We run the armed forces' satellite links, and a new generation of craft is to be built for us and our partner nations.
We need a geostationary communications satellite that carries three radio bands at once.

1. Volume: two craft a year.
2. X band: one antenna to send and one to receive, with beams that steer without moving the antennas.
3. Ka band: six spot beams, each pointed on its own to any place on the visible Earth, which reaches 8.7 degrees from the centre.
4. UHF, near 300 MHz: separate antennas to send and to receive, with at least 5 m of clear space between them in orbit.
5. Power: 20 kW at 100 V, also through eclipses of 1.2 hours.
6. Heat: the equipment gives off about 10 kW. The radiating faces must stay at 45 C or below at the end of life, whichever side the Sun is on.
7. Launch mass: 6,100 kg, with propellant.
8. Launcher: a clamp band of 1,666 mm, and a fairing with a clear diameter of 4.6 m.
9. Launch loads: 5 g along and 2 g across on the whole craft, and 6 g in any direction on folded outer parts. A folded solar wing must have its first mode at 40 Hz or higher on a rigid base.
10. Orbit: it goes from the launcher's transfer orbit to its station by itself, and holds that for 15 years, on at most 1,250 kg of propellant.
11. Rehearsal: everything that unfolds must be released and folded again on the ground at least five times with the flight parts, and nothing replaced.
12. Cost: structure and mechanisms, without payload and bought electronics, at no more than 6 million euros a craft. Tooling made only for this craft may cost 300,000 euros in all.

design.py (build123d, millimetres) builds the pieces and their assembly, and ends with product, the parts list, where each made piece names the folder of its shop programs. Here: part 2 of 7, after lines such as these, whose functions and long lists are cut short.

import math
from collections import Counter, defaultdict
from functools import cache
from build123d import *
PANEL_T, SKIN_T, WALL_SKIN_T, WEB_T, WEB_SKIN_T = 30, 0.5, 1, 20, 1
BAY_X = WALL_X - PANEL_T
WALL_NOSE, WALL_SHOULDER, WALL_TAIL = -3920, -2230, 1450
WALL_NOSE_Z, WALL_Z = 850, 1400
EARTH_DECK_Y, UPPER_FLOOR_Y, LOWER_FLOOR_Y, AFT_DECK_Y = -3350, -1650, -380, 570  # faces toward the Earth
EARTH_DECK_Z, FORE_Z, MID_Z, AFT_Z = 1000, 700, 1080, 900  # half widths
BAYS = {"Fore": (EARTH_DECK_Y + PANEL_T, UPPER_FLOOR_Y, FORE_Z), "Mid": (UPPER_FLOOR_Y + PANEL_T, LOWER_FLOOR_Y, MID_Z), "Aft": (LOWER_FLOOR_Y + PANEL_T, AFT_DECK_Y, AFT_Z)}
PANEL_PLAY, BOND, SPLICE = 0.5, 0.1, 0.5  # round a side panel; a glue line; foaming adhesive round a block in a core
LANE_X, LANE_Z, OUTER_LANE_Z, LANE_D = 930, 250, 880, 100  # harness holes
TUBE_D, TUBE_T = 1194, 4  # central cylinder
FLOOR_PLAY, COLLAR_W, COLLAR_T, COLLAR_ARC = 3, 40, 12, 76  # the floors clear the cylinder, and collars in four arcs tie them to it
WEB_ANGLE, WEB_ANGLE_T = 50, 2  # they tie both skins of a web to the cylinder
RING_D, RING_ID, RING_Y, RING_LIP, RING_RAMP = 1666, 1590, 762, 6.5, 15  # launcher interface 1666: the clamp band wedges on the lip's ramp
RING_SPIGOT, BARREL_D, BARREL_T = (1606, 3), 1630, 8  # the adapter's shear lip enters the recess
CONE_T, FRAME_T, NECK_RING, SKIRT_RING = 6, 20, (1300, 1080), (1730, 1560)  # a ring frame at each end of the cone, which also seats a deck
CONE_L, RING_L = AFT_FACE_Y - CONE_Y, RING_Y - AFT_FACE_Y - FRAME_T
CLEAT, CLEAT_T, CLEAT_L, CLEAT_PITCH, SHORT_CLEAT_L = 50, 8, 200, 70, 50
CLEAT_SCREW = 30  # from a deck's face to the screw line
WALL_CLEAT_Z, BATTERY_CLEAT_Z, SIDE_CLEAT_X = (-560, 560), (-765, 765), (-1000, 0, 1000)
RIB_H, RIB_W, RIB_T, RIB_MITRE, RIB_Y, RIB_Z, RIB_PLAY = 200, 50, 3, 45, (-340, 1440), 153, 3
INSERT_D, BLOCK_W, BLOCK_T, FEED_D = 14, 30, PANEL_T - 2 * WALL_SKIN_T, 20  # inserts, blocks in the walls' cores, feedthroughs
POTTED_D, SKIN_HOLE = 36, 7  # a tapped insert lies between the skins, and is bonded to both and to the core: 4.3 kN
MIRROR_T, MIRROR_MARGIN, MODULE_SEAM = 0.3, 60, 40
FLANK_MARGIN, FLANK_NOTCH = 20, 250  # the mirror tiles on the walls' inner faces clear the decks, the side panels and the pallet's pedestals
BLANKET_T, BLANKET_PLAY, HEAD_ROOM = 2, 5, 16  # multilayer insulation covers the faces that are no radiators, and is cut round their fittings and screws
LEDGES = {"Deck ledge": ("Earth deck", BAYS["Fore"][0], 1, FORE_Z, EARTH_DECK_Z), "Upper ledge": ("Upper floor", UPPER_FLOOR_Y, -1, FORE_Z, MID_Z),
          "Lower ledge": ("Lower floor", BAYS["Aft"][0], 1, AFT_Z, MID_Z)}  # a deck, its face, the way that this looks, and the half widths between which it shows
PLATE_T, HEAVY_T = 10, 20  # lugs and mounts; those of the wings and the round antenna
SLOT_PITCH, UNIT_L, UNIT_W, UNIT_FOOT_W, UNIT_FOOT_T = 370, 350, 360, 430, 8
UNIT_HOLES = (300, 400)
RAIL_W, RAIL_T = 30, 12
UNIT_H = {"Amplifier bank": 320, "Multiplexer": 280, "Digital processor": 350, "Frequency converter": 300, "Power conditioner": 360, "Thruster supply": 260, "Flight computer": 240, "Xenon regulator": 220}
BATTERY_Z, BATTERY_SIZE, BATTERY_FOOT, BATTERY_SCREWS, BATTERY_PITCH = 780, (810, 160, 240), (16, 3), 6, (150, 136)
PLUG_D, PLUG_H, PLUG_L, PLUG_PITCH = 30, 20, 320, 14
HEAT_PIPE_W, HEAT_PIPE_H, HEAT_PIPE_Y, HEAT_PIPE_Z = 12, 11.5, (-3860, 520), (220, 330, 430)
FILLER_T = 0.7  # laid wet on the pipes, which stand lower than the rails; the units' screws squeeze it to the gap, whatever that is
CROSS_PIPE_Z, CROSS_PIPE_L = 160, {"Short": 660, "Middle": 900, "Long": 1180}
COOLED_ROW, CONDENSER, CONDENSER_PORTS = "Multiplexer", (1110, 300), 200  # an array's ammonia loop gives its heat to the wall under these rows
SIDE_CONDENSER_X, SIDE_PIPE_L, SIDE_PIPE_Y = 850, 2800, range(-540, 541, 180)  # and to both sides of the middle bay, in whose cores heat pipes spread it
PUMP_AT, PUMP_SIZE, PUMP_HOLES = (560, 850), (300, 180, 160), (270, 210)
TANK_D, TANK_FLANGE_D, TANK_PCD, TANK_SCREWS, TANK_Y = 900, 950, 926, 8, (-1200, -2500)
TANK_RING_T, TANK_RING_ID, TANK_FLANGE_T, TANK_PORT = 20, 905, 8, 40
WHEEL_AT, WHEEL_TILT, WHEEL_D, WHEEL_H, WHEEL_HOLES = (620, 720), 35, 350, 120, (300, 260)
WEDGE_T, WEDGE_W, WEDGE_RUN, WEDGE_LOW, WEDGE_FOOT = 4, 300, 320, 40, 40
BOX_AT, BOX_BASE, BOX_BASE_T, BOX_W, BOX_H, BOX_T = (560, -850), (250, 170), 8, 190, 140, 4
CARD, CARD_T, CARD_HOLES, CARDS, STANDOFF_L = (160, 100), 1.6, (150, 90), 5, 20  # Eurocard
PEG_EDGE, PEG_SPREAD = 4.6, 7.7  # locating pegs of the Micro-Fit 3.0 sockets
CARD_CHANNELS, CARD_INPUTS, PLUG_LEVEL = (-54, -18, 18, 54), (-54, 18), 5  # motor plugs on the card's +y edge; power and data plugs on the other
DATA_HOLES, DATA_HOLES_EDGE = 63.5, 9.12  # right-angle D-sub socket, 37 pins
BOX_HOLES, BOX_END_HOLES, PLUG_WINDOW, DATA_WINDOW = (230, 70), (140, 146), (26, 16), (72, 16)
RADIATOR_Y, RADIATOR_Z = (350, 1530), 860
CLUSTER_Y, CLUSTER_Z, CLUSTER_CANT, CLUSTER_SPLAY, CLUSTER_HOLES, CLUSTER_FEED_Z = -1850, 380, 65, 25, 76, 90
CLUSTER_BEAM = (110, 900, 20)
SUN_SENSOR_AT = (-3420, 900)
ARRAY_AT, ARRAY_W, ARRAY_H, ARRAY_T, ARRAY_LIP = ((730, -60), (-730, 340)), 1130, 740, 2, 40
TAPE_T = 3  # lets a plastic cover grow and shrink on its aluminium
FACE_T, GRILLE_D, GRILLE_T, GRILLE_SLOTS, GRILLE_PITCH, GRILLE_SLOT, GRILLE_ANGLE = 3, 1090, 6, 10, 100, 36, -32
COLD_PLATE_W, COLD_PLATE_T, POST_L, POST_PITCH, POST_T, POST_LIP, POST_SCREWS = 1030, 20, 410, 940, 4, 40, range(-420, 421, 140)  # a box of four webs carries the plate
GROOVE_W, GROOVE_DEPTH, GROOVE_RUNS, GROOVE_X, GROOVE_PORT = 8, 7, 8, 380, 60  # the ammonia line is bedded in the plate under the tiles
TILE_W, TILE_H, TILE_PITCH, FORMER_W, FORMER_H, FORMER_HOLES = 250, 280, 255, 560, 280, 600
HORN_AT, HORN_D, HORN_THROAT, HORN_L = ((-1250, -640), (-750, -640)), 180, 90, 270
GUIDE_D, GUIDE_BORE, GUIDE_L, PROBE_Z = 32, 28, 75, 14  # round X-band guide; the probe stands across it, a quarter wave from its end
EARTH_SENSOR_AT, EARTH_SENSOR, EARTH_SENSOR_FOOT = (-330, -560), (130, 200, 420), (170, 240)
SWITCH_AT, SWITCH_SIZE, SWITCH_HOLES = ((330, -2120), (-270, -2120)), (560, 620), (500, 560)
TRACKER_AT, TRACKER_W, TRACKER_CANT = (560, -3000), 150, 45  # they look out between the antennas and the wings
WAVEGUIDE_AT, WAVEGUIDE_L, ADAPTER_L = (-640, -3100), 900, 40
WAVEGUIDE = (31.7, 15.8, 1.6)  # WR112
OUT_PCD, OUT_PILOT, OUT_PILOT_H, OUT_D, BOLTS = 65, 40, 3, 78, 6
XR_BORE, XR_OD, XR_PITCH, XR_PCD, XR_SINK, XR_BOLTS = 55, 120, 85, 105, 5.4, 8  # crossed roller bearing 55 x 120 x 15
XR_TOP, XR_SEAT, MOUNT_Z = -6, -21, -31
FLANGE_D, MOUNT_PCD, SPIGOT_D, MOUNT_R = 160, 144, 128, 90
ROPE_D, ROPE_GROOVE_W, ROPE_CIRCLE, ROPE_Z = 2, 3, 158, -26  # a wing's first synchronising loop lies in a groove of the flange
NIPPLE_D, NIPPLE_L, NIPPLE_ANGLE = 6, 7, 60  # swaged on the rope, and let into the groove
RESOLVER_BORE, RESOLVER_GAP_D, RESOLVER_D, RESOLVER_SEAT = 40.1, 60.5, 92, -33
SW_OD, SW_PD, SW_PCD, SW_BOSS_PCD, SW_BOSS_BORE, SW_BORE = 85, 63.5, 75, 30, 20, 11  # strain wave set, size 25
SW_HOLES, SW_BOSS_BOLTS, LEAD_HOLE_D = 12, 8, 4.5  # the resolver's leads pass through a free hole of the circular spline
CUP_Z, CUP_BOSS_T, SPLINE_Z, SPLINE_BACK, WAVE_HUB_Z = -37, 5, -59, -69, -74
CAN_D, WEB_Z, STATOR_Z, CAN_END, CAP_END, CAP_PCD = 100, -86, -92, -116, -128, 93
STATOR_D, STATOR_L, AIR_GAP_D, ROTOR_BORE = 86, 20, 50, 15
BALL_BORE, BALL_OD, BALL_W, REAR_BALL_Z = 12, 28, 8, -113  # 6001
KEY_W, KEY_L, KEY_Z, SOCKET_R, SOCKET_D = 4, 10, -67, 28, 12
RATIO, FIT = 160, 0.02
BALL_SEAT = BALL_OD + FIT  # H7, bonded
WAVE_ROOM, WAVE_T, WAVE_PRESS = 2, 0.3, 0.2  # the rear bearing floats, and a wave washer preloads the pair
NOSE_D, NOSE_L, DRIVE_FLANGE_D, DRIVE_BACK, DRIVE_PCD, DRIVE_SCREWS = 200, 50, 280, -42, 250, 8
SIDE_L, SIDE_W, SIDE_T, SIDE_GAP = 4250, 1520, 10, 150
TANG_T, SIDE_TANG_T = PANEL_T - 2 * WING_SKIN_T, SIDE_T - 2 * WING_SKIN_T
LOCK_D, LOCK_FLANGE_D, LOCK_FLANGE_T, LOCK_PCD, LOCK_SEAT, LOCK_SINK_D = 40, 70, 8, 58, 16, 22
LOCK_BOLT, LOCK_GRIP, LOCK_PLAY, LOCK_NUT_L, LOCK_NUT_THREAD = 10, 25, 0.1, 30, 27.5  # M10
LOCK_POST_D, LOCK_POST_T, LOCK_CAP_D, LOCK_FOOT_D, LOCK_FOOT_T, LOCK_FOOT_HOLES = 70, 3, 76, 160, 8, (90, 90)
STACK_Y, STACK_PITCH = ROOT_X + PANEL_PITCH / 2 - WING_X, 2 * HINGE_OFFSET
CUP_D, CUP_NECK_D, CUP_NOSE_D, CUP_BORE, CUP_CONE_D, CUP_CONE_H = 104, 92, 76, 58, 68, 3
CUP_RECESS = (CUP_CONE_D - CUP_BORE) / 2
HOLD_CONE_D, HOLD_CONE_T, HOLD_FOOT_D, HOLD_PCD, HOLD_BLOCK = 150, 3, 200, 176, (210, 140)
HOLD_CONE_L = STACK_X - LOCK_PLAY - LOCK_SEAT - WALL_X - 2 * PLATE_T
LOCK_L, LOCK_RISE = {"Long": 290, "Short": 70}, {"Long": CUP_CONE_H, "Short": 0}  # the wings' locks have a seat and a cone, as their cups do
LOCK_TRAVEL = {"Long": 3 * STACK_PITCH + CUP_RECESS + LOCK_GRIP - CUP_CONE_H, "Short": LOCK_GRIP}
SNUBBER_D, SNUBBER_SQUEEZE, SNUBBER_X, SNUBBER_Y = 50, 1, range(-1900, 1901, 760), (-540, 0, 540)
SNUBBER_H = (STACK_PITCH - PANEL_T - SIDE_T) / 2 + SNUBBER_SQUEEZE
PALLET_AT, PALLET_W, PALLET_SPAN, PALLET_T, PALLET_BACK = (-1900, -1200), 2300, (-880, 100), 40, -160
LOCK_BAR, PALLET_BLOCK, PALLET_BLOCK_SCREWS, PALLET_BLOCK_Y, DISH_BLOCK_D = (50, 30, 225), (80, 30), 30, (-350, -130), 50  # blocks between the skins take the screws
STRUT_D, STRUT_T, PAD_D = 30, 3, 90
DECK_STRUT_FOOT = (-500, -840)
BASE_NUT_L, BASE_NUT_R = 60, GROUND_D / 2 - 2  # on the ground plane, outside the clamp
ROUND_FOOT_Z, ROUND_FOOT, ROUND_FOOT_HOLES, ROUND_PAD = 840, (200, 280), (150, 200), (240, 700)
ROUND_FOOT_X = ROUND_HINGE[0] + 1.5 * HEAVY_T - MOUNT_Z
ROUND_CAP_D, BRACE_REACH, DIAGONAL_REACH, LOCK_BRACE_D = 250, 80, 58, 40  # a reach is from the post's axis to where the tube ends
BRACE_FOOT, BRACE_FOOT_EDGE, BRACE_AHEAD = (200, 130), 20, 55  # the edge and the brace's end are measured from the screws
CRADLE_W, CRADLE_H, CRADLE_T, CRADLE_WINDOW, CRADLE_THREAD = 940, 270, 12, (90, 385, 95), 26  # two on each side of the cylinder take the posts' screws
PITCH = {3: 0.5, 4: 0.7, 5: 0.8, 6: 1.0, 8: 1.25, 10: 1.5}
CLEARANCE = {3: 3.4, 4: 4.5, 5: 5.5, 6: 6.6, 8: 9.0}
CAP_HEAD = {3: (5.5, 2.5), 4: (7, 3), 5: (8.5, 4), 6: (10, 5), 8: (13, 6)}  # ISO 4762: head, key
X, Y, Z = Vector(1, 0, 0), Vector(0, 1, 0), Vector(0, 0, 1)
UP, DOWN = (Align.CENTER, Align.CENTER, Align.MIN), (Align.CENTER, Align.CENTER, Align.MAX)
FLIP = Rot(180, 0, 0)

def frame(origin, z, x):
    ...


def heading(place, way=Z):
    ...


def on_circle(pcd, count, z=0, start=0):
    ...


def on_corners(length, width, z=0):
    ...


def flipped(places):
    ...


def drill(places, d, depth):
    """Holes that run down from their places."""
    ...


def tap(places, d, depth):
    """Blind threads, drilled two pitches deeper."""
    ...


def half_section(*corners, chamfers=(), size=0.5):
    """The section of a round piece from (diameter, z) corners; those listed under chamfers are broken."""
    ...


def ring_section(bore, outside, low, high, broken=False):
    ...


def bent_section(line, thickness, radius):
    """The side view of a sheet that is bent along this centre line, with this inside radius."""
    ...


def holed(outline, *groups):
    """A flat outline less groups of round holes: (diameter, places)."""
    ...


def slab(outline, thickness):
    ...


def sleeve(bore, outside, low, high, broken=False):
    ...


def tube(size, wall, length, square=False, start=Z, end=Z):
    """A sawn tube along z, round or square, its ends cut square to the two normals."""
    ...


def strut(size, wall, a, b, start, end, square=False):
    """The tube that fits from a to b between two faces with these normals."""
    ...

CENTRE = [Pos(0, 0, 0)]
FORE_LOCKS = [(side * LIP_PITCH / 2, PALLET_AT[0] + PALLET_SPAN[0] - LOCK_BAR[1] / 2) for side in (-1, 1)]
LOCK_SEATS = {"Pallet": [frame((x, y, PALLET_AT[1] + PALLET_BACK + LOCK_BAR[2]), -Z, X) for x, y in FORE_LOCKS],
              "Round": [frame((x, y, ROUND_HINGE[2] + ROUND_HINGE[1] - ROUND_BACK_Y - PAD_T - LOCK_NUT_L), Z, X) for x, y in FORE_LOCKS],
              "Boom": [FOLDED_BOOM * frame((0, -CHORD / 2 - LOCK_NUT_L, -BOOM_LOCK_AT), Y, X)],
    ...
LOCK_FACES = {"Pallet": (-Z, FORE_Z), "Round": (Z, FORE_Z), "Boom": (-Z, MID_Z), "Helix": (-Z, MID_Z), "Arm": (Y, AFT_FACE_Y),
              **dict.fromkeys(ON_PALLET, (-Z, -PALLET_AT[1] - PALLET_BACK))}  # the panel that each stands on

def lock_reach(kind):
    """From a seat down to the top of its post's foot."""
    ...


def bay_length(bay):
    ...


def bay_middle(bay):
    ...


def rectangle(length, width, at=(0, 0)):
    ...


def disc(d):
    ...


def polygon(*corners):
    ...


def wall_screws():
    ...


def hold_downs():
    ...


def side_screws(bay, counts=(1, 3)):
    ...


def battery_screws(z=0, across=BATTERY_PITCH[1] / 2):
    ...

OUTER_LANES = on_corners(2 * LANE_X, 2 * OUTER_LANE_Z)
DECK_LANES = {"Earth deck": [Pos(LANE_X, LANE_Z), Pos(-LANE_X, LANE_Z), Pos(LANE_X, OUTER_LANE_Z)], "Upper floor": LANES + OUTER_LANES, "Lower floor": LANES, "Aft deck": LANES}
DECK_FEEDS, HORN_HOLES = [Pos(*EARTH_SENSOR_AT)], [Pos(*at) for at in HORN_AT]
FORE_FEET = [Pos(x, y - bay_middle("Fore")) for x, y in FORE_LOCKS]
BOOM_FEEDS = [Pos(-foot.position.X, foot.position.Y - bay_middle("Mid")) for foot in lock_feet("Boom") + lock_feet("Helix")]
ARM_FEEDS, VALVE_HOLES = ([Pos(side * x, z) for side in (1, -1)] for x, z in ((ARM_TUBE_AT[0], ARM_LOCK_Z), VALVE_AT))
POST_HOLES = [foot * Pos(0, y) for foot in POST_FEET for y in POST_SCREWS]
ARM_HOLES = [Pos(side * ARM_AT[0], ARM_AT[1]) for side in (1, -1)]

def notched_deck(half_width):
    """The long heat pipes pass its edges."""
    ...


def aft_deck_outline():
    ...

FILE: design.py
def ring_corners():
    """The launcher ring's section, as (diameter, z); z = RING_L is the separation plane."""
    lip, (spigot, depth), bore = RING_L - RING_LIP, RING_SPIGOT, BARREL_D - 2 * BARREL_T
    ramp = (RING_D - BARREL_D) / 2 * math.tan(math.radians(RING_RAMP))
    return [(bore, 0), (BARREL_D, 0), (BARREL_D, lip - ramp), (RING_D, lip), (RING_D, RING_L), (spigot, RING_L), (spigot, RING_L - depth), (RING_ID, RING_L - depth), (RING_ID, RING_L - 12), (bore, RING_L - 24)]


def make_launcher_ring():
    with BuildPart() as ring:
        revolve(half_section(*ring_corners()), Axis.Z)
    return ring.part


def make_floor_collar():
    inside = TUBE_D / 2 + BOND
    with BuildPart() as collar:
        with BuildSketch(Plane.XZ.rotated((0, 0, -COLLAR_ARC / 2))):
            with Locations((inside + COLLAR_W / 2, COLLAR_T / 2)):
                Rectangle(COLLAR_W, COLLAR_T)
        revolve(axis=Axis.Z, revolution_arc=COLLAR_ARC)
    return collar.part


def web_angle(bay):
    """Along y; one leg lies on the web at z = 0, and the other leans to follow the cylinder, which it touches in its middle."""
    half, lean = WEB_ANGLE_T / 2, math.asin((WEB_T + WEB_ANGLE) / TUBE_D)
    knee = (TUBE_D / 2 + half - (WEB_T / 2 + half) * math.sin(lean)) / math.cos(lean)
    line = [(knee + WEB_ANGLE, half), (knee, half), (knee - WEB_ANGLE * math.sin(lean), half + WEB_ANGLE * math.cos(lean))]
    with BuildPart() as angle:
        extrude(bent_section(line, WEB_ANGLE_T, 1.5 * WEB_ANGLE_T), bay_length(bay) / 2 - 5, both=True)
    return angle.part


def make_fore_web_angle():
    return web_angle("Fore")


def make_mid_web_angle():
    return web_angle("Mid")


def make_tank_ring():
    """The cylinder's shell is drawn up round the two rings before its seam is closed."""
    return slab(holed(disc(TUBE_D - 2 * TUBE_T - 0.4), (TANK_RING_ID, CENTRE), (8, on_circle(TANK_PCD, TANK_SCREWS)), (40, on_circle(1090, 4, start=45))), TANK_RING_T)


def make_aft_blanket():
    return slab(holed(aft_deck_outline(), (SKIRT_RING[0] + 10, CENTRE), (2 * MOUNT_R + 10, ARM_HOLES), (LOCK_FOOT_D + 10, ARM_FEEDS), (70, VALVE_HOLES),
                      (PAD_D + 10, [Pos(*DECK_STRUT_FOOT)])), BLANKET_T)


def blanket(outline, holes, *plates):
    """Cut round holes, as (diameter, places), and round plates, as (length, width, middle)."""
    with BuildPart() as sheet:
        with BuildSketch():
            add(holed(outline, *holes))
            for length, width, middle in plates:
                with Locations(middle):
                    Rectangle(length + 2 * BLANKET_PLAY, width + 2 * BLANKET_PLAY, mode=Mode.SUBTRACT)
        extrude(amount=BLANKET_T)
    return sheet.part


def make_earth_deck_blanket():
    holes = ((LANE_D, DECK_LANES["Earth deck"]), (HORN_THROAT + 2 * BLANKET_PLAY, HORN_HOLES))
    return blanket(notched_deck(EARTH_DECK_Z), holes, *[(ARRAY_W, ARRAY_W, at) for at in ARRAY_AT], (*EARTH_SENSOR_FOOT, EARTH_SENSOR_AT), (*ROUND_FOOT, (ROUND_FOOT_X, ROUND_FOOT_Z)))


def side_cover(bay, feet=()):
    """What a side panel's screws and lock feet leave of its face."""
    return holed(rectangle(2 * (BAY_X - PANEL_PLAY), bay_length(bay) - 2 * PANEL_PLAY), (HEAD_ROOM, side_screws(bay)), *[(LOCK_FOOT_D + 2 * BLANKET_PLAY, [foot]) for foot in feet])


def side_blanket(bay, feet=(), *plates):
    return blanket(side_cover(bay, feet), (), *[(length, width, (x, y - bay_middle(bay))) for length, width, (x, y) in plates])


def fore_blanket(*plates):
    guide = (WAVEGUIDE[0], WAVEGUIDE_L + 2 * ADAPTER_L, (WAVEGUIDE_AT[0], WAVEGUIDE_AT[1] + WAVEGUIDE_L / 2))
    return side_blanket("Fore", FORE_FEET, *[(*SWITCH_SIZE, at) for at in SWITCH_AT], (TRACKER_W, TRACKER_W, TRACKER_AT), guide, *plates)


def make_fore_side_blanket():
    return fore_blanket()


def make_braced_side_blanket():
    return fore_blanket(*[(*BRACE_FOOT, (x, BRACE_SCREW_Y + BRACE_FOOT_EDGE - BRACE_FOOT[1] / 2)) for x in SIDE_CLEAT_X if x])


def make_aft_side_blanket():
    return side_blanket("Aft")


def ledge_blanket(name):
    """Its y points away from the craft's middle."""
    inner, outer = LEDGES[name][-2:]
    inner += BLANKET_T + PANEL_PLAY
    lanes = [(LANE_D, OUTER_LANES)] * (inner < OUTER_LANE_Z)
    return blanket(rectangle(2 * (BAY_X - PANEL_PLAY), outer - inner, (0, (inner + outer) / 2)), lanes)


def make_deck_ledge_blanket():
    return ledge_blanket("Deck ledge")


def make_upper_ledge_blanket():
    return ledge_blanket("Upper ledge")


def make_lower_ledge_blanket():
    return ledge_blanket("Lower ledge")


def cleat(length, screws):
    """An angle: one leg is bonded to a deck at x = 0, the other is tapped for the panel at y = 0."""
    with BuildPart() as angle:
        with BuildSketch(Plane.XY.offset(-length / 2)):
            Polygon((0, 0), (CLEAT, 0), (CLEAT, CLEAT_T), (CLEAT_T, CLEAT_T), (CLEAT_T, CLEAT), (0, CLEAT), align=None)
        extrude(amount=length)
        drill([frame((CLEAT_SCREW, 0, z), -Y, X) for z in screws], 6, CLEAT_T)
    return angle.part


def make_wall_cleat():
    return cleat(CLEAT_L, (-CLEAT_PITCH, 0, CLEAT_PITCH))


def make_panel_cleat():
    return cleat(SHORT_CLEAT_L, (0,))


def make_tail_rib():
    """A channel along x with its back on z = 0; the flange at -y is bonded to the wall."""
    half, lean = (RIB_Y[1] - RIB_Y[0]) / 2, math.radians(RIB_MITRE)
    with BuildPart() as rib:
        with BuildSketch(Plane.YZ):
            Rectangle(RIB_H, RIB_W, align=(Align.CENTER, Align.MIN))
            with Locations((0, RIB_T)):
                Rectangle(RIB_H - 2 * RIB_T, RIB_W, align=(Align.CENTER, Align.MIN), mode=Mode.SUBTRACT)
        extrude(amount=half, both=True)
        for end in (-1, 1):
            split(bisect_by=Plane((end * half, -RIB_H / 2, 0), z_dir=(end * math.cos(lean), math.sin(lean), 0)), keep=Keep.BOTTOM)
    return rib.part


def make_through_insert():
    with BuildPart() as bush:
        revolve(half_section((CLEARANCE[6], 0), (INSERT_D, 0), (INSERT_D, -PANEL_T), (CLEARANCE[6], -PANEL_T), chamfers=(1, 2), size=0.3), Axis.Z)
    return bush.part


def potted_insert(panel):
    height = panel - 2 * SKIN_T
    with BuildPart() as block:
        revolve(half_section((6, 0), (POTTED_D, 0), (POTTED_D, height), (6, height), chamfers=(1, 2)), Axis.Z)
    return block.part


def make_tapped_insert():
    return potted_insert(PANEL_T)


def make_pallet_insert():
    return potted_insert(PALLET_T)


def make_lane_grommet():
    return sleeve(LANE_D - 6, LANE_D - BOND, 0, PANEL_T, True)


def make_feed_grommet():
    return sleeve(FEED_D - 4, FEED_D - BOND, 0, PANEL_T, True)


def make_pallet_grommet():
    return sleeve(FEED_D - 4, FEED_D - BOND, 0, PALLET_T, True)


def mirror_outline():
    nose, edge, end = WALL_NOSE + MIRROR_MARGIN, WALL_Z - MIRROR_MARGIN, RADIATOR_Y[0] - MIRROR_MARGIN
    return polygon((nose, MIRROR_MARGIN - WALL_NOSE_Z), (WALL_SHOULDER, -edge), (end, -edge), (end, edge), (WALL_SHOULDER, edge), (nose, WALL_NOSE_Z - MIRROR_MARGIN))


def mirror_field(side):
    """The mirror tiles of one wall, on one side of the bare band where the payload module meets the service module; they are laid round the screw rows, the wing drive and the fittings."""
    with BuildPart() as tiles:
        with BuildSketch():
            add(mirror_outline())
            Circle(DRIVE_FLANGE_D / 2 + 10, mode=Mode.SUBTRACT)
            with Locations(*wall_screws()):
                Circle(INSERT_D / 2 + 1, mode=Mode.SUBTRACT)
            with Locations(*hold_downs()[:4]):
                Circle(HOLD_FOOT_D / 2 + 3, mode=Mode.SUBTRACT)
            with Locations((CLUSTER_Y, 0)):
                Rectangle(CLUSTER_BEAM[0] + 10, CLUSTER_BEAM[1] + 10, mode=Mode.SUBTRACT)
            with Locations(SUN_SENSOR_AT):
                Rectangle(180, 140, mode=Mode.SUBTRACT)
            split(bisect_by=Plane((LOWER_FLOOR_Y - CLEAT_SCREW + side * MODULE_SEAM / 2, 0, 0), z_dir=X * side))
        extrude(amount=MIRROR_T)
    return tiles.part


def make_fore_mirror_field():
    return mirror_field(-1)


def make_aft_mirror_field():
    return mirror_field(1)


def flank_field(side):
    """The mirror tiles on a wall's inner face, where it stands out beyond the side panels toward +z (1) or -z."""
    with BuildPart() as tiles:
        with BuildSketch():
            add(mirror_outline())
            for bay, (_, _, half) in BAYS.items():
                with Locations((bay_middle(bay), 0)):
                    Rectangle(bay_length(bay) + 2 * (PANEL_T + FLANK_MARGIN), 2 * (half + FLANK_MARGIN), mode=Mode.SUBTRACT)
            with Locations((PALLET_AT[0], -WALL_Z)):
                Rectangle(FLANK_NOTCH, 2 * (WALL_Z + PALLET_AT[1]) + FLANK_NOTCH, mode=Mode.SUBTRACT)
            split(bisect_by=Plane((BAYS["Fore"][0] + FLANK_MARGIN, 0, 0), z_dir=X))
            split(bisect_by=Plane((0, 0, 0), z_dir=Y * side))
        extrude(amount=MIRROR_T)
    return tiles.part


def make_upper_flank_mirror_field():
    return flank_field(1)


def make_lower_flank_mirror_field():
    return flank_field(-1)


def make_mid_side_mirror_field():
    return slab(side_cover("Mid"), MIRROR_T)


def make_boom_side_mirror_field():
    return slab(side_cover("Mid", BOOM_FEEDS), MIRROR_T)


def slots(count):
    return [(k - (count - 1) / 2) * SLOT_PITCH for k in range(count)]


def rail(count):
    """A flat bar along x that carries one side of a row of units."""
    with BuildPart() as bar:
        Box(count * SLOT_PITCH, RAIL_W, RAIL_T, align=UP)
        drill([Pos(x + side * UNIT_HOLES[0] / 2, 0, RAIL_T) for x in slots(count) for side in (-1, 1)], 6, RAIL_T)
    return bar.part


def make_fore_rail():
    return rail(4)


def make_mid_rail():
    return rail(3)


def make_aft_rail():
    return rail(2)


def make_battery_rail():
    with BuildPart() as bar:
        Box(BATTERY_SIZE[0], RAIL_W, RAIL_T, align=UP)
        drill(battery_screws(RAIL_T, 0), 6, RAIL_T)
    return bar.part


def make_heat_pipe():
    with BuildPart() as pipe:
        with BuildSketch(Plane.YZ):
            with Locations((0, HEAT_PIPE_H / 2)):
                Rectangle(HEAT_PIPE_W, HEAT_PIPE_H)
            with Locations((0, 0.5), (0, HEAT_PIPE_H - 0.5)):
                Rectangle(RAIL_W, 1)
        extrude(amount=(HEAT_PIPE_Y[1] - HEAT_PIPE_Y[0]) / 2, both=True)
    return pipe.part


def filler(count):
    """A strip on one heat pipe, under one row of units."""
    return slab(rectangle((count - 1) * SLOT_PITCH + UNIT_L, RAIL_W), FILLER_T)


def make_fore_filler():
    return filler(4)


def make_mid_filler():
    return filler(3)


def make_aft_filler():
    return filler(2)


def cross_pipe(size):
    """As high as the core, so that it is bonded to both skins."""
    return slab(rectangle(HEAT_PIPE_W, CROSS_PIPE_L[size]), BLOCK_T)


def make_short_cross_pipe():
    return cross_pipe("Short")


def make_middle_cross_pipe():
    return cross_pipe("Middle")


def make_long_cross_pipe():
    return cross_pipe("Long")


def make_side_heat_pipe():
    return slab(rectangle(SIDE_PIPE_L, HEAT_PIPE_W), PANEL_T - 2 * SKIN_T)


def make_condenser():
    """A brazed plate with its channels; the two stubs point toward -x."""
    with BuildPart() as plate:
        Box(*CONDENSER, RAIL_T, align=UP)
        with Locations(*[frame((-CONDENSER[0] / 2, side * CONDENSER_PORTS / 2, RAIL_T / 2), -X, Y) for side in (-1, 1)]):
            Cylinder(4, 5, align=UP)
    return plate.part


# ======== Bought equipment

def unit(name, slices=1, cavities=0):
    """A case on a foot plate: slices side by side, or rows of filter cavities, and a strip of sockets on top."""
    top = UNIT_H[name] - PLUG_H
    with BuildPart() as case:
        Box(UNIT_L, UNIT_FOOT_W, UNIT_FOOT_T, align=UP)
        drill(on_corners(*UNIT_HOLES, UNIT_FOOT_T), CLEARANCE[6], UNIT_FOOT_T)
        Box(UNIT_L, UNIT_W, top / 2 if cavities else top - 30, align=UP)
        if cavities:
            with GridLocations(UNIT_L / cavities, UNIT_W / cavities, cavities, cavities):
                Cylinder(0.42 * UNIT_L / cavities, top, align=UP)
        else:
            with GridLocations(UNIT_L / slices, 0, slices, 1):
                Box(UNIT_L / slices - 12, UNIT_W - 20, top, align=UP)
        Box(PLUG_L, PLUG_D, UNIT_H[name], align=UP)
    return case.part


def make_amplifier_bank():
    return unit("Amplifier bank", slices=5)


def make_multiplexer():
    return unit("Multiplexer", cavities=3)


def make_digital_processor():
    return unit("Digital processor", slices=9)

def make_frequency_converter():
    return unit("Frequency converter", slices=3)


def make_power_conditioner():
    return unit("Power conditioner", slices=7)


def make_thruster_supply():
    return unit("Thruster supply")


def make_flight_computer():
    return unit("Flight computer", slices=5)


def make_xenon_regulator():
    return unit("Xenon regulator", cavities=1)


def make_coolant_pump():
    length, width, height = PUMP_SIZE
    with BuildPart() as pump:
        Box(length, PUMP_HOLES[1] + 24, UNIT_FOOT_T, align=UP)
        drill(on_corners(*PUMP_HOLES, UNIT_FOOT_T), CLEARANCE[6], UNIT_FOOT_T)
        Box(length, width, height / 2, align=UP)
        with Locations((-length / 4, 0, 0)):
            Cylinder(length / 4 - 5, height, align=UP)  # accumulator
        with Locations((length / 4, 0, 0)):
            Box(PLUG_D, 100, height / 2 + PLUG_H, align=UP)  # inlet, socket and outlet
    return pump.part


def make_fill_valve():
    with BuildPart() as valve:
        revolve(half_section((0, -PANEL_T - 10), (FEED_D - 1, -PANEL_T - 10), (FEED_D - 1, 0), (60, 0), (60, 4), (24, 4), (24, 25), (16, 25), (16, 45), (0, 45)), Axis.Z)
    return valve.part


def make_xenon_tank():
    with BuildPart() as tank:
        Sphere(TANK_D / 2)
        Cylinder(TANK_FLANGE_D / 2, TANK_FLANGE_T, align=UP)
        Cylinder(TANK_PORT / 2, TANK_D / 2 + TANK_PORT, align=DOWN)
        drill(on_circle(TANK_PCD, TANK_SCREWS, TANK_FLANGE_T), CLEARANCE[8], TANK_FLANGE_T)
    return tank.part


BATTERY_TOP = BATTERY_FOOT[1] + BATTERY_SIZE[2]


def make_battery():
    """Glass-fibre feet keep the wall's heat out of it, and its loop heat pipe takes its own to the radiator on the wall's tail."""
    (length, width, height), (foot_d, foot_h) = BATTERY_SIZE, BATTERY_FOOT
    with BuildPart() as pack:
        with Locations((0, 0, foot_h)):
            Box(length, width, height, align=UP)
            Box(PLUG_L, PLUG_D, height + PLUG_H, align=UP)
        with Locations(*battery_screws()):
            Cylinder(foot_d / 2, foot_h, align=UP)
        drill(battery_screws(BATTERY_TOP), 7, BATTERY_TOP)  # ISO 273 coarse, for so long a row
        drill(battery_screws(BATTERY_TOP), PLUG_D, height - UNIT_FOOT_T)
    return pack.part


def make_reaction_wheel_case():
    with BuildPart() as case:
        Cylinder(WHEEL_D / 2, WHEEL_H, align=UP)
        fillet(case.edges().group_by(Axis.Z)[-1], 30)
        Box(WHEEL_HOLES[0] + 24, WHEEL_HOLES[1] + 24, UNIT_FOOT_T, align=UP)
        drill(on_corners(*WHEEL_HOLES, UNIT_FOOT_T), CLEARANCE[6], UNIT_FOOT_T)
        revolve(ring_section(30, WHEEL_D - 8, 12, WHEEL_H - 28), Axis.Z, mode=Mode.SUBTRACT)
        Cylinder(PLUG_D / 2, WHEEL_H + PLUG_H, align=UP)
        drill([Pos(WHEEL_D / 4, 0, WHEEL_H)], 6, 30)  # vent
    return case.part


def make_reaction_wheel_rotor():
    low, high, rim = 12.1, WHEEL_H - 28.1, WHEEL_D - 14
    with BuildPart() as wheel:
        revolve(half_section((30.1, low), (70, low), (70, 48), (rim - 30, 48), (rim - 30, 30), (rim, 30), (rim, 74), (rim - 30, 74), (rim - 30, 54), (70, 54), (70, high), (30.1, high)), Axis.Z)
        drill(on_circle(190, 5, high), 80, WHEEL_H)
    return wheel.part


WEDGE_RISE = WEDGE_RUN * math.tan(math.radians(WHEEL_TILT))
WEDGE_SEAT = Pos(0, 0, WEDGE_LOW + WEDGE_RISE / 2) * Rot(0, -WHEEL_TILT, 0) * Pos(0, 0, WEDGE_T / 2)


def make_wheel_wedge():
    run, foot = WEDGE_RUN / 2, WEDGE_T / 2
    with BuildPart() as wedge:
        line = [(-run - WEDGE_FOOT, foot), (-run, foot), (-run, WEDGE_LOW), (run, WEDGE_LOW + WEDGE_RISE), (run, foot), (run + WEDGE_FOOT, foot)]
        extrude(bent_section(line, WEDGE_T, 1.5 * WEDGE_T), WEDGE_W / 2, both=True)
        drill([WEDGE_SEAT * corner for corner in on_corners(*WHEEL_HOLES)], CLEARANCE[6], WEDGE_T)
    return wedge.part


def make_box_base():
    return slab(holed(rectangle(*BOX_BASE), (3, on_corners(*CARD_HOLES)), (4, on_corners(*BOX_HOLES) + on_corners(*BOX_END_HOLES))), BOX_BASE_T)


BOX_END_Y = CARD[1] / 2 + 0.5  # the ends stand at the cards' edges, so that latches and jackscrews are worked from outside


def card_height(k):
    return BOX_BASE_T + STANDOFF_L + k * (STANDOFF_L + CARD_T)


def make_box_cover():
    """With the ends it shields the cards from the belt's electrons; it lifts out between them while the plugs stay in."""
    foot, side, end = BOX_T / 2, BOX_W / 2, BOX_BASE[0] / 2
    with BuildPart() as cover:
        extrude(bent_section([(-end, foot), (-side, foot), (-side, BOX_H), (side, BOX_H), (side, foot), (end, foot)], BOX_T, 1.5 * BOX_T), BOX_END_Y - 0.3, both=True)
        drill(on_corners(*BOX_HOLES, BOX_T), CLEARANCE[4], BOX_T)
    return cover.part


def box_end(windows):
    """An angle whose foot points toward +x, away from the cards; each card has these windows, as (y, size)."""
    half = BOX_T / 2
    with BuildPart() as end:
        extrude(bent_section([(BOX_BASE[1] / 2 - BOX_END_Y, half), (half, half), (half, BOX_H + half)], BOX_T, 1.5 * BOX_T), BOX_W / 2 + half, both=True)
        drill([Pos(BOX_END_HOLES[1] / 2 - BOX_END_Y, side * BOX_END_HOLES[0] / 2, BOX_T) for side in (-1, 1)], CLEARANCE[4], BOX_T)
        with BuildSketch(Plane.YZ):
            for y, size in windows:
                with Locations(*[(y, card_height(k) - BOX_BASE_T + CARD_T + PLUG_LEVEL) for k in range(CARDS)]):
                    RectangleRounded(*size, 2)
        extrude(amount=BOX_T, mode=Mode.SUBTRACT)
    return end.part


def make_box_motor_end():
    return box_end([(-x, PLUG_WINDOW) for x in CARD_CHANNELS])


def make_box_inlet_end():
    return box_end(zip(CARD_INPUTS, (PLUG_WINDOW, DATA_WINDOW)))


def make_driver_card():
    y = CARD[1] / 2 - PEG_EDGE
    pegs = [Pos(x + side * PEG_SPREAD / 2, y) for x in CARD_CHANNELS for side in (-1, 1)] + [Pos(CARD_INPUTS[0], -y)]
    data = [Pos(CARD_INPUTS[1] + side * DATA_HOLES / 2, DATA_HOLES_EDGE - CARD[1] / 2) for side in (-1, 1)]
    return slab(holed(rectangle(*CARD), (3.2, on_corners(*CARD_HOLES) + data), (3, pegs)), CARD_T)


def make_card_standoff():
    with BuildPart() as standoff:
        with BuildSketch():
            RegularPolygon(2.75, 6, major_radius=False)
        extrude(amount=STANDOFF_L)
        Cylinder(1.5, 6, align=DOWN)
        drill([Pos(0, 0, STANDOFF_L)], 3, 8)
    return standoff.part


# ======== Fittings on the outside

CLUSTER_SCREWS = [Pos(side * CLUSTER_HOLES / 2, -side * CLUSTER_HOLES / 2) for side in (-1, 1)]
CLUSTER_HEAD = Pos(0, 0, 45) * Rot(0, 0, 45) * Rot(0, CLUSTER_CANT, 0)
NOZZLES = [CLUSTER_HEAD * Pos(0, 0, 130)] + [CLUSTER_HEAD * place * Rot(0, CLUSTER_SPLAY, 0) for place in on_circle(120, 4, 118, 45)]


def make_cluster_beam():
    with BuildPart() as beam:
        Box(*CLUSTER_BEAM, align=UP)
        drill([Pos(0, z, CLUSTER_BEAM[2]) * hole for hole in CLUSTER_SCREWS for z in (-CLUSTER_Z, CLUSTER_Z)], 6, CLUSTER_BEAM[2])
        drill([Pos(0, side * CLUSTER_FEED_Z, CLUSTER_BEAM[2]) for side in (-1, 1)], FEED_D, CLUSTER_BEAM[2])
    return beam.part


def make_thruster_cluster():
    """Its nozzles are splayed, and each has its own valve; the two walls' clusters mirror each other, so that they turn the craft both ways about all three axes."""
    with BuildPart() as cluster:
        Box(CLUSTER_BEAM[0], CLUSTER_BEAM[0], UNIT_FOOT_T, align=UP)
        drill([Pos(0, 0, UNIT_FOOT_T) * hole for hole in CLUSTER_SCREWS], CLEARANCE[6], UNIT_FOOT_T)
        Cylinder(26, 60, align=UP)
        with Locations(CLUSTER_HEAD):
            Cylinder(20, 120, align=UP)
        with Locations(CLUSTER_HEAD * Pos(0, 0, 90)):
            Cylinder(85, 40, align=UP)
        for nozzle, mouth, length in zip(NOZZLES, (30, 32, 32, 32, 32), (120, 80, 80, 80, 80)):
            with Locations(nozzle):
                Cone(18, mouth, length, align=UP)
            with Locations(nozzle * Pos(0, 0, length)):
                Cone(4, mouth - 3, 70, align=DOWN, mode=Mode.SUBTRACT)
    return cluster.part


def make_sun_sensor():
    """Five heads: the four on its slopes see the Sun all round the orbit."""
    with BuildPart() as sensor:
        Box(160, 120, 6, align=UP)
        with BuildSketch(Plane.XY.offset(6)):
            Rectangle(120, 90)
        extrude(amount=50, taper=25)
        drill([Location(Plane(face)) for face in sensor.faces().filter_by(lambda face: face.center().Z > 20)], 26, 4)
    return sensor.part


def make_horn():
    with BuildPart() as horn:
        revolve(bent_section([(GUIDE_D / 2 + 0.2, 0.75), (HORN_THROAT / 2, 0.75), (HORN_D / 2, HORN_L)], 1.5, 5), Axis.Z)
    return horn.part


def launcher(bore, outside, length, probe_z, flange, nose=0):
    """A shorted round guide behind z = 0, with a probe across it, and its socket beside it."""
    with BuildPart() as guide:
        revolve(half_section((bore, nose), (outside, nose), (outside, -length - 2), (0, -length - 2), (0, -length), (bore, -length)), Axis.Z)
        revolve(ring_section(bore, flange[0], flange[1] - 3, flange[1]), Axis.Z)
        with Locations(frame((bore / 4, 0, probe_z - length), X, Y)):
            Cylinder(0.6, outside / 2 - bore / 4, align=UP)
        with Locations((outside / 2 + 4, 0, -length - 2)):
            Cylinder(5, probe_z + 6, align=UP)
    return guide.part


def make_horn_probe():
    return launcher(GUIDE_BORE, GUIDE_D, GUIDE_L, PROBE_Z, (56, -PANEL_T), 1.5)


def make_earth_sensor():
    length, width, height = EARTH_SENSOR
    with BuildPart() as sensor:
        Box(*EARTH_SENSOR_FOOT, 6, align=UP)
        Box(length, width, height, align=UP)
        drill([Pos(0, side * width / 4, height) for side in (-1, 1)], 80, 60)
    return sensor.part


def make_star_tracker():
    with BuildPart() as tracker:
        Box(TRACKER_W, TRACKER_W, 70, align=UP)
        revolve(Pos(0, 0, 60) * Rot(0, TRACKER_CANT, 0) * half_section((0, 0), (80, 0), (80, 60), (190, 200), (184, 200), (76, 70), (0, 70)), Axis((0, 0, 60), Z.rotate(Axis.Y, TRACKER_CANT)))
    return tracker.part


def make_switch_ring():
    """Waveguide switches and filters on a common plate."""
    with BuildPart() as block:
        Box(*SWITCH_SIZE, UNIT_FOOT_T, align=UP)
        drill(on_corners(*SWITCH_HOLES, UNIT_FOOT_T), CLEARANCE[6], UNIT_FOOT_T)
        with GridLocations(150, 150, 3, 4):
            Box(90, 90, 90, align=UP)
            Cylinder(34, 170, align=UP)
        with GridLocations(150, 0, 3, 1):
            Box(30, SWITCH_SIZE[1] - 20, 60, align=UP)
        with GridLocations(0, 150, 1, 4):
            Box(SWITCH_SIZE[0] - 20, 30, 60, align=UP)
    return block.part


def make_waveguide():
    width, height, wall = WAVEGUIDE
    with BuildPart() as guide:
        with BuildSketch():
            Rectangle(width, height)
            Rectangle(width - 2 * wall, height - 2 * wall, mode=Mode.SUBTRACT)
        extrude(amount=WAVEGUIDE_L)
    return guide.part


def make_waveguide_adapter():
    """Shuts the guide's end at z = 0; its probe and socket pass through the broad wall."""
    width, height, wall = WAVEGUIDE
    with BuildPart() as adapter:
        Box(width, height, ADAPTER_L, align=DOWN)
        Box(width - 2 * wall, height - 2 * wall, ADAPTER_L / 2 + 12, align=DOWN, mode=Mode.SUBTRACT)
        with Locations(frame((0, 0, -ADAPTER_L / 2), -Y, X)):
            Cylinder(0.6, height / 2, align=UP)
        with Locations(frame((0, -height / 2, -ADAPTER_L / 2), -Y, X)):
            Cylinder(5, 10, align=UP)
    return adapter.part


# ======== Launch locks

def countersink(place):
    """It leads the bolt in."""
    with Locations(place):
        Cone(LOCK_SINK_D / 2 - 6, LOCK_SINK_D / 2, 6, align=DOWN, mode=Mode.SUBTRACT)


LOCK_SCREWS = on_circle(LOCK_PCD, BOLTS, LOCK_FLANGE_T)


def lock_case(size):
    """z = 0 is the back of its flange."""
    rise, bore = LOCK_RISE[size], LOCK_BOLT + 0.1
    if rise:
        head = [(CUP_NOSE_D, 0), (CUP_NOSE_D, LOCK_SEAT), (CUP_CONE_D, LOCK_SEAT), (CUP_CONE_D - 2 * rise, LOCK_SEAT + rise)]
    else:
        head = [(LOCK_FLANGE_D, 0), (LOCK_FLANGE_D, LOCK_FLANGE_T), (LOCK_D, LOCK_FLANGE_T), (LOCK_D, LOCK_SEAT)]
    with BuildPart() as case:
        revolve(half_section((0, -LOCK_L[size]), (LOCK_D, -LOCK_L[size]), (LOCK_D, 0), *head,
                             (bore, LOCK_SEAT + rise), (bore, 0), (18.1, 0), (18.1, -LOCK_TRAVEL[size] - 14), (0, -LOCK_TRAVEL[size] - 14)), Axis.Z)
        drill(LOCK_SCREWS, CLEARANCE[5], LOCK_FLANGE_T)
        if rise:
            drill(flipped(LOCK_SCREWS), CAP_HEAD[5][0] + 1, LOCK_SEAT)
    return case.part


def lock_bolt(size):
    """Drawn back; its head bears inside the case when it is screwed home."""
    tip, head = LOCK_SEAT + LOCK_RISE[size], -LOCK_TRAVEL[size]
    with BuildPart() as bolt:
        revolve(half_section((0, tip), (LOCK_BOLT - 0.2, tip), (LOCK_BOLT - 0.2, head), (18, head), (18, head - 13.9), (0, head - 13.9), chamfers=(1,), size=1.5), Axis.Z)
    return bolt.part


def make_long_lock_case():
    return lock_case("Long")


def make_long_lock_bolt():
    return lock_bolt("Long")


def make_short_lock_case():
    return lock_case("Short")


def make_short_lock_bolt():
    return lock_bolt("Short")


def make_lock_nut():
    core = LOCK_BOLT - PITCH[LOCK_BOLT]
    with BuildPart() as nut:
        revolve(half_section((core, 0), (LOCK_D, 0), (LOCK_D, LOCK_NUT_L), (core, LOCK_NUT_L), chamfers=(1,)), Axis.Z)
        drill([FLIP], LOCK_BOLT, LOCK_NUT_THREAD)
        countersink(FLIP)
    return nut.part


def lock_cap(d):
    return slab(holed(disc(d), (LOCK_D + 0.6, CENTRE), (5, on_circle(LOCK_PCD, BOLTS))), PLATE_T)


def make_lock_cap():
    return lock_cap(LOCK_CAP_D)


def make_round_cap():
    """Wide enough for the braces to end under it."""
    return lock_cap(ROUND_CAP_D)


def make_lock_foot():
    return slab(holed(disc(LOCK_FOOT_D), (30, CENTRE), (CLEARANCE[6], on_corners(*LOCK_FOOT_HOLES))), LOCK_FOOT_T)


def lock_post(kind):
    lean = LOCK_SEATS[kind][0].inverse() * frame(LOCK_SEATS[kind][0].position, LOCK_FACES[kind][0], X)
    return tube(LOCK_POST_D, LOCK_POST_T, lock_reach(kind) - LOCK_PLAY - LOCK_SEAT - PLATE_T, start=heading(lean))


def make_pallet_post():
    return lock_post("Pallet")


def make_round_post():
    return lock_post("Round")


def make_boom_post():
    return lock_post("Boom")


def make_helix_post():
    return lock_post("Helix")


def make_arm_post():
    return lock_post("Arm")


def make_tip_post():
    return lock_post("Tip")


def make_base_post():
    return lock_post("Base")


def make_base_nut():
    seat = Pos(0, 0, BASE_NUT_L)
    with BuildPart() as nut:
        Box(*LOCK_BAR[:2], BASE_NUT_L, align=UP)
        tap([seat], LOCK_BOLT, LOCK_NUT_L)
        countersink(seat)
    return nut.part


BRACE_SCREW_Y, ROUND_CAP_Z = UPPER_FLOOR_Y - CLEAT_SCREW, LOCK_SEATS["Round"][0].position.Z - LOCK_PLAY - LOCK_SEAT - PLATE_T


def lock_brace_ends(k):
    """From the brace's foot to the underside of its post's cap."""
    (x, y), foot = FORE_LOCKS[k], Vector(SIDE_CLEAT_X[-k], BRACE_SCREW_Y - BRACE_AHEAD)
    return foot + Z * (FORE_Z + LOCK_FOOT_T), Vector(x, y, ROUND_CAP_Z) + (foot - Vector(x, y)).normalized() * BRACE_REACH


DIAGONAL_ENDS = (Vector(*FORE_LOCKS[0], FORE_Z + LOCK_FOOT_T) + X * DIAGONAL_REACH, Vector(*FORE_LOCKS[1], ROUND_CAP_Z) - X * DIAGONAL_REACH)


def make_lock_brace():
    return strut(LOCK_BRACE_D, STRUT_T, *lock_brace_ends(0), Z, Z)


def make_lock_diagonal():
    return strut(STRUT_D, STRUT_T, *DIAGONAL_ENDS, Z, Z)


def make_brace_foot():
    """About its middle screw; the hole under the brace vents it."""
    return slab(holed(rectangle(*BRACE_FOOT, (0, BRACE_FOOT_EDGE - BRACE_FOOT[1] / 2)), (CLEARANCE[6], [Pos(k * CLEAT_PITCH, 0) for k in (-1, 0, 1)]), (8, [Pos(0, -BRACE_AHEAD)])), LOCK_FOOT_T)


def make_lock_cradle():
    """Bonded on edge to the central cylinder; its back lies under the side panel."""
    top, (window_d, window_x, window_drop) = FORE_Z - PANEL_T, CRADLE_WINDOW
    outline = rectangle(CRADLE_W, CRADLE_H, (0, top - CRADLE_H / 2))
    with BuildPart() as cradle:
        extrude(holed(outline, (TUBE_D + 2 * BOND, CENTRE), (window_d, [Pos(side * window_x, top - window_drop) for side in (-1, 1)])), CRADLE_T, dir=Z)
        tap([frame((x + side * LOCK_FOOT_HOLES[0] / 2, top, CRADLE_T / 2), Y, X) for x, _ in FORE_LOCKS for side in (-1, 1)], 6, CRADLE_THREAD)
    return cradle.part


def make_hold_down_cone():
    half, top, foot = HOLD_CONE_T / 2, LOCK_CAP_D / 2 - 2, HOLD_CONE_D / 2
    end = HOLD_CONE_L - half * math.sin(math.atan2(foot - top, HOLD_CONE_L))
    with BuildPart() as cone:
        revolve(bent_section([(LOCK_D / 2 + 1, half), (top, half), (foot, end)], HOLD_CONE_T, 2 * HOLD_CONE_T), Axis.Z)
    return cone.part


def make_hold_down_foot():
    return slab(holed(disc(HOLD_FOOT_D), (HOLD_CONE_D - 30, CENTRE), (CLEARANCE[8], on_circle(HOLD_PCD, BOLTS))), PLATE_T)


def cup_corners():
    """The inner half of a panel's cup, from its recess over its seat to the core; z = 0 is the panel's middle, and +z points away from the wall."""
    end, shoulder = STACK_PITCH / 2, (STACK_PITCH - SIDE_T) / 2 - LOCK_PLAY
    return [(CUP_BORE, CUP_RECESS - end), (CUP_CONE_D, -end), (CUP_NOSE_D, -end), (CUP_NOSE_D, -shoulder), (CUP_NECK_D, -shoulder), (CUP_NECK_D, -TANG_T / 2), (CUP_D, -TANG_T / 2)]


def make_panel_cup():
    end, cone = STACK_PITCH / 2, CUP_CONE_D - 2 * LOCK_PLAY
    with BuildPart() as cup:
        revolve(half_section(*cup_corners(), *[(d, -z) for d, z in cup_corners()[:1:-1]], (cone, end), (cone - 2 * CUP_CONE_H, end + CUP_CONE_H), (CUP_BORE, end + CUP_CONE_H)), Axis.Z)
    return cup.part


END_CUP_NUT, END_CUP_TOP = Pos(0, 0, CUP_RECESS - STACK_PITCH / 2) * FLIP, PANEL_T / 2 + 1


def make_end_cup():
    """The outer panel's cup, which is the bolt's nut."""
    floor = END_CUP_NUT.position.Z
    with BuildPart() as cup:
        revolve(half_section((LOCK_BOLT, floor), *cup_corners(), (CUP_D, TANG_T / 2), (CUP_NECK_D, TANG_T / 2), (CUP_NECK_D, END_CUP_TOP), (CUP_NOSE_D, END_CUP_TOP),
                             (CUP_NOSE_D, floor + LOCK_NUT_L), (LOCK_BOLT, floor + LOCK_NUT_L)), Axis.Z)
        countersink(END_CUP_NUT)
    return cup.part


def make_side_bush():
    return sleeve(CUP_NOSE_D + 4, CUP_D, 0, SIDE_TANG_T, True)


def make_snubber():
    return slab(disc(SNUBBER_D), SNUBBER_H)


# ======== Active arrays

def channel(length, height, lip, thickness, sides):
    """One side of a polygonal case: a web along y on x = 0, with a mitred lip toward -x at the top and the bottom."""
    half, flat = thickness / 2, 4 * thickness
    end = length / 2 - flat * math.tan(math.pi / sides) - 0.2
    tip = end - (lip - flat) * math.tan(math.pi / sides)
    with BuildPart() as side:
        extrude(bent_section([(-lip, half), (-half, half), (-half, height - half), (-lip, height - half)], thickness, 1.5 * thickness), length / 2, both=True)
        extrude(polygon((-lip, -tip), (-flat, -end), (0, -end), (0, end), (-flat, end), (-lip, tip)), height, dir=Z, mode=Mode.INTERSECT)
    return side.part


def make_array_wall():
    return channel(ARRAY_W, ARRAY_H, ARRAY_LIP, ARRAY_T, 4)


def make_radome_tape():
    with BuildPart() as tape:
        with BuildSketch():
            Rectangle(ARRAY_W - 12, ARRAY_W - 12)
            Rectangle(ARRAY_W - 62, ARRAY_W - 62, mode=Mode.SUBTRACT)
        extrude(amount=TAPE_T)
    return tape.part


def make_array_radome():
    return slab(rectangle(ARRAY_W, ARRAY_W), FACE_T)


def make_array_grille():
    with BuildPart() as grille:
        with BuildSketch():
            Circle(GRILLE_D / 2)
            for k in range(GRILLE_SLOTS):
                y = (k - (GRILLE_SLOTS - 1) / 2) * GRILLE_PITCH
                with Locations((0, y)):
                    SlotOverall(round(2 * math.sqrt((GRILLE_D / 2 - 30) ** 2 - y * y), -1), GRILLE_SLOT, mode=Mode.SUBTRACT)
        extrude(amount=GRILLE_T)
    return grille.part


TILES = [Pos(i * TILE_PITCH / 2, j * TILE_PITCH / 2) for i in (-3, -1, 1, 3) for j in (-3, -1, 1, 3) if abs(i * j) < 9]


GROOVE_Y = [(k - (GROOVE_RUNS - 1) / 2) * TILE_PITCH / 2 for k in range(GROOVE_RUNS)]
GROOVE_PORTS = [Pos((GROOVE_PORT - GROOVE_W) / 2 - GROOVE_X, y) for y in (GROOVE_Y[0], GROOVE_Y[-1])]


def groove_runs():
    """Start and end of each straight run; half circles join them, and the first and the last run out at the plate's edge."""
    ends = [-COLD_PLATE_W / 2 - GROOVE_W] + [GROOVE_X * (-1) ** k for k in range(GROOVE_RUNS - 1)] + [-COLD_PLATE_W / 2 - GROOVE_W]
    return [((start, y), (end, y)) for start, end, y in zip(ends, ends[1:], GROOVE_Y)]


def cold_plate_outline():
    with BuildSketch() as outline:
        add(holed(rectangle(COLD_PLATE_W, COLD_PLATE_W), (6, on_corners(FORMER_HOLES, FORMER_HOLES)), (60, TILES)))
        with Locations(*GROOVE_PORTS):
            SlotOverall(GROOVE_PORT + 12, GROOVE_W + 12, mode=Mode.SUBTRACT)
    return outline.sketch


def make_cold_plate():
    runs = groove_runs()
    with BuildPart() as plate:
        extrude(cold_plate_outline(), COLD_PLATE_T, dir=Z)
        with BuildSketch(Plane.XY.offset(COLD_PLATE_T)):
            with BuildLine(mode=Mode.PRIVATE) as line:
                for start, end in runs:
                    Line(start, end)
                for (start, end), (onward, _) in zip(runs, runs[1:]):
                    TangentArc(end, onward, tangent=Vector(end) - Vector(start))
            SlotArc(line.wire(), GROOVE_W)
        extrude(amount=-GROOVE_DEPTH, mode=Mode.SUBTRACT)
    return plate.part


def make_array_post():
    """One web of the box under the cold plate; its foot points outward."""
    half, side = POST_T / 2, POST_PITCH / 2
    with BuildPart() as web:
        extrude(bent_section([(side + POST_T + POST_LIP, half), (side + half, half), (side + half, POST_L)], POST_T, 1.5 * POST_T), side - 0.5, both=True)
        drill(flipped(POST_HOLES[:len(POST_SCREWS)]), 7, POST_T)
    return web.part


def make_array_tile():
    with BuildPart() as tile:
        Box(TILE_W, TILE_W, TILE_H - 60, align=UP)
        with GridLocations(TILE_W / 3, TILE_W / 3, 3, 3):
            Box(70, 70, TILE_H, align=UP)
    return tile.part


def make_beam_former():
    with BuildPart() as case:
        Box(FORMER_HOLES + 30, FORMER_HOLES + 30, UNIT_FOOT_T, align=UP)
        drill(on_corners(FORMER_HOLES, FORMER_HOLES, UNIT_FOOT_T), 7, UNIT_FOOT_T)
        Box(FORMER_W, FORMER_W, FORMER_H - PLUG_H, align=UP)
        Cylinder(PLUG_D / 2, FORMER_H, align=UP)
    return case.part


# ======== Rotary actuator

HOUSING_NIPPLE = Rot(0, 0, NIPPLE_ANGLE) * frame((FLANGE_D / 2, 0, ROPE_Z), X, Y)


def make_actuator_housing():
    lip, back, end = XR_SEAT + 4, MOUNT_Z - PLATE_T, SPLINE_Z - 5
    with BuildPart() as housing:
        revolve(half_section((XR_OD, lip), (SPIGOT_D, lip), (SPIGOT_D, XR_SEAT), (FLANGE_D, XR_SEAT), (FLANGE_D, MOUNT_Z), (SPIGOT_D, MOUNT_Z), (SPIGOT_D, back), (CAN_D, back),
                             (CAN_D, end), (SW_OD, end), (SW_OD, SPLINE_Z), (68, SPLINE_Z), (68, RESOLVER_SEAT), (RESOLVER_D, RESOLVER_SEAT), (RESOLVER_D, XR_SEAT), (XR_OD, XR_SEAT),
                             chamfers=(0, 1, 3, 4, 6, 8, 9, 14)), Axis.Z)
        drill(on_circle(MOUNT_PCD, BOLTS, XR_SEAT, 30), CLEARANCE[6], XR_SEAT - MOUNT_Z)
        tap(on_circle(XR_PCD, XR_BOLTS, XR_SEAT), 5, 13)
        tap(flipped(on_circle(SW_PCD, BOLTS, SPLINE_Z)), 4, 10)
        drill([Pos(0, SW_PCD / 2, RESOLVER_SEAT)], LEAD_HOLE_D, RESOLVER_SEAT - SPLINE_Z)
        revolve(ring_section(ROPE_CIRCLE - ROPE_D, FLANGE_D, ROPE_Z - ROPE_GROOVE_W / 2, ROPE_Z + ROPE_GROOVE_W / 2), Axis.Z, mode=Mode.SUBTRACT)
        drill([HOUSING_NIPPLE], NIPPLE_D, NIPPLE_L + 1)
    return housing.part


def make_output_hub():
    pilot, stub, boss, spigot = OUT_PILOT - FIT, XR_BORE - FIT, RESOLVER_BORE - 0.1, SW_BOSS_BORE - FIT
    with BuildPart() as hub:
        revolve(half_section((12, OUT_PILOT_H), (pilot, OUT_PILOT_H), (pilot, 0), (OUT_D, 0), (OUT_D, XR_TOP), (stub, XR_TOP), (stub, XR_SEAT), (boss, XR_SEAT), (boss, CUP_Z),
                             (spigot, CUP_Z), (spigot, CUP_Z - 4), (12, CUP_Z - 4), chamfers=(1, 3, 6, 8, 10)), Axis.Z)
        drill(on_circle(OUT_PCD, XR_BOLTS), CLEARANCE[5], -XR_TOP)
        tap(flipped(on_circle(SW_BOSS_PCD, SW_BOSS_BOLTS, CUP_Z)), 4, 9)
    return hub.part


def make_motor_can():
    lip, recess, seat = SPLINE_BACK + 4, WAVE_HUB_Z - 1, WEB_Z + BALL_W
    with BuildPart() as can:
        revolve(half_section((SW_OD, lip), (CAN_D, lip), (CAN_D, CAN_END), (STATOR_D, CAN_END), (STATOR_D, STATOR_Z), (STATOR_D - 3, STATOR_Z), (STATOR_D - 3, WEB_Z),
                             (BALL_SEAT, WEB_Z), (BALL_SEAT, seat), (BALL_OD - 4, seat), (BALL_OD - 4, recess), (66, recess), (66, SPLINE_BACK), (SW_OD, SPLINE_BACK), chamfers=(0, 1, 2, 3, 7)), Axis.Z)
        drill(on_circle(SW_PCD, BOLTS, SPLINE_BACK), CLEARANCE[4], SPLINE_BACK - WEB_Z)
        drill([Pos(0, SW_PCD / 2, SPLINE_BACK)], LEAD_HOLE_D, SPLINE_BACK - WEB_Z)
        tap(flipped(on_circle(CAP_PCD, 3, CAN_END)), 3, 10)
    return can.part

def make_motor_cap():
    seat = REAR_BALL_Z - BALL_W - WAVE_ROOM
    with BuildPart() as cap:
        revolve(half_section((BALL_SEAT, REAR_BALL_Z), (STATOR_D - 2 * FIT, REAR_BALL_Z), (STATOR_D - 2 * FIT, CAN_END), (CAN_D, CAN_END), (CAN_D, CAP_END), (0, CAP_END), (0, seat - 2),
                             (BALL_OD - 8, seat - 2), (BALL_OD - 8, seat), (BALL_SEAT, seat), chamfers=(0, 1, 4)), Axis.Z)
        drill(on_circle(CAP_PCD, 3, CAN_END), CLEARANCE[3], CAN_END - CAP_END)
        drill([Pos(0, SOCKET_R, REAR_BALL_Z)], SOCKET_D, REAR_BALL_Z - CAP_END)
    return cap.part


KEY_SEAT = frame((SW_BORE / 2 - 2.5, 0, KEY_Z), X, Z)


def make_rotor_shaft():
    nose, journal, seat, end = SW_BORE - FIT, BALL_BORE + FIT / 2, ROTOR_BORE - 2 * FIT, REAR_BALL_Z - BALL_W
    with BuildPart() as shaft:
        revolve(half_section((0, SPLINE_Z - 0.5), (nose, SPLINE_Z - 0.5), (nose, WAVE_HUB_Z), (journal, WAVE_HUB_Z), (journal, WEB_Z), (17, WEB_Z), (17, STATOR_Z), (seat, STATOR_Z),
                             (seat, REAR_BALL_Z), (journal, REAR_BALL_Z), (journal, end), (0, end), chamfers=(1, 10)), Axis.Z)
        tap([Pos(0, 0, SPLINE_Z - 0.5)], 4, 11)
        with BuildSketch(Plane(KEY_SEAT)):
            SlotOverall(KEY_L, KEY_W)
        extrude(amount=KEY_W, mode=Mode.SUBTRACT)
    return shaft.part


def make_parallel_key():
    with BuildPart() as key:
        with BuildSketch():
            SlotOverall(KEY_L, KEY_W)
        extrude(amount=KEY_W)
    return key.part


def race(seat, pitch, low, high, roller):
    """The section of a bearing's ring; the rolling row is a ridge on the inner ring that runs in the outer ring's groove."""
    land, middle = pitch + math.copysign(0.1, seat - pitch), (low + high) / 2
    return half_section((seat, low), (land, low), (land, middle - roller / 2), (land + roller, middle), (land, middle + roller / 2), (land, high), (seat, high), chamfers=(0, 6))


def make_crossed_roller_outer():
    with BuildPart() as ring:
        revolve(race(XR_OD, XR_PITCH, XR_SEAT, XR_TOP, 8), Axis.Z)
        drill(on_circle(XR_PCD, XR_BOLTS, XR_TOP), CLEARANCE[5], XR_TOP - XR_SEAT)
        drill(on_circle(XR_PCD, XR_BOLTS, XR_TOP), 9.5, XR_SINK)
    return ring.part
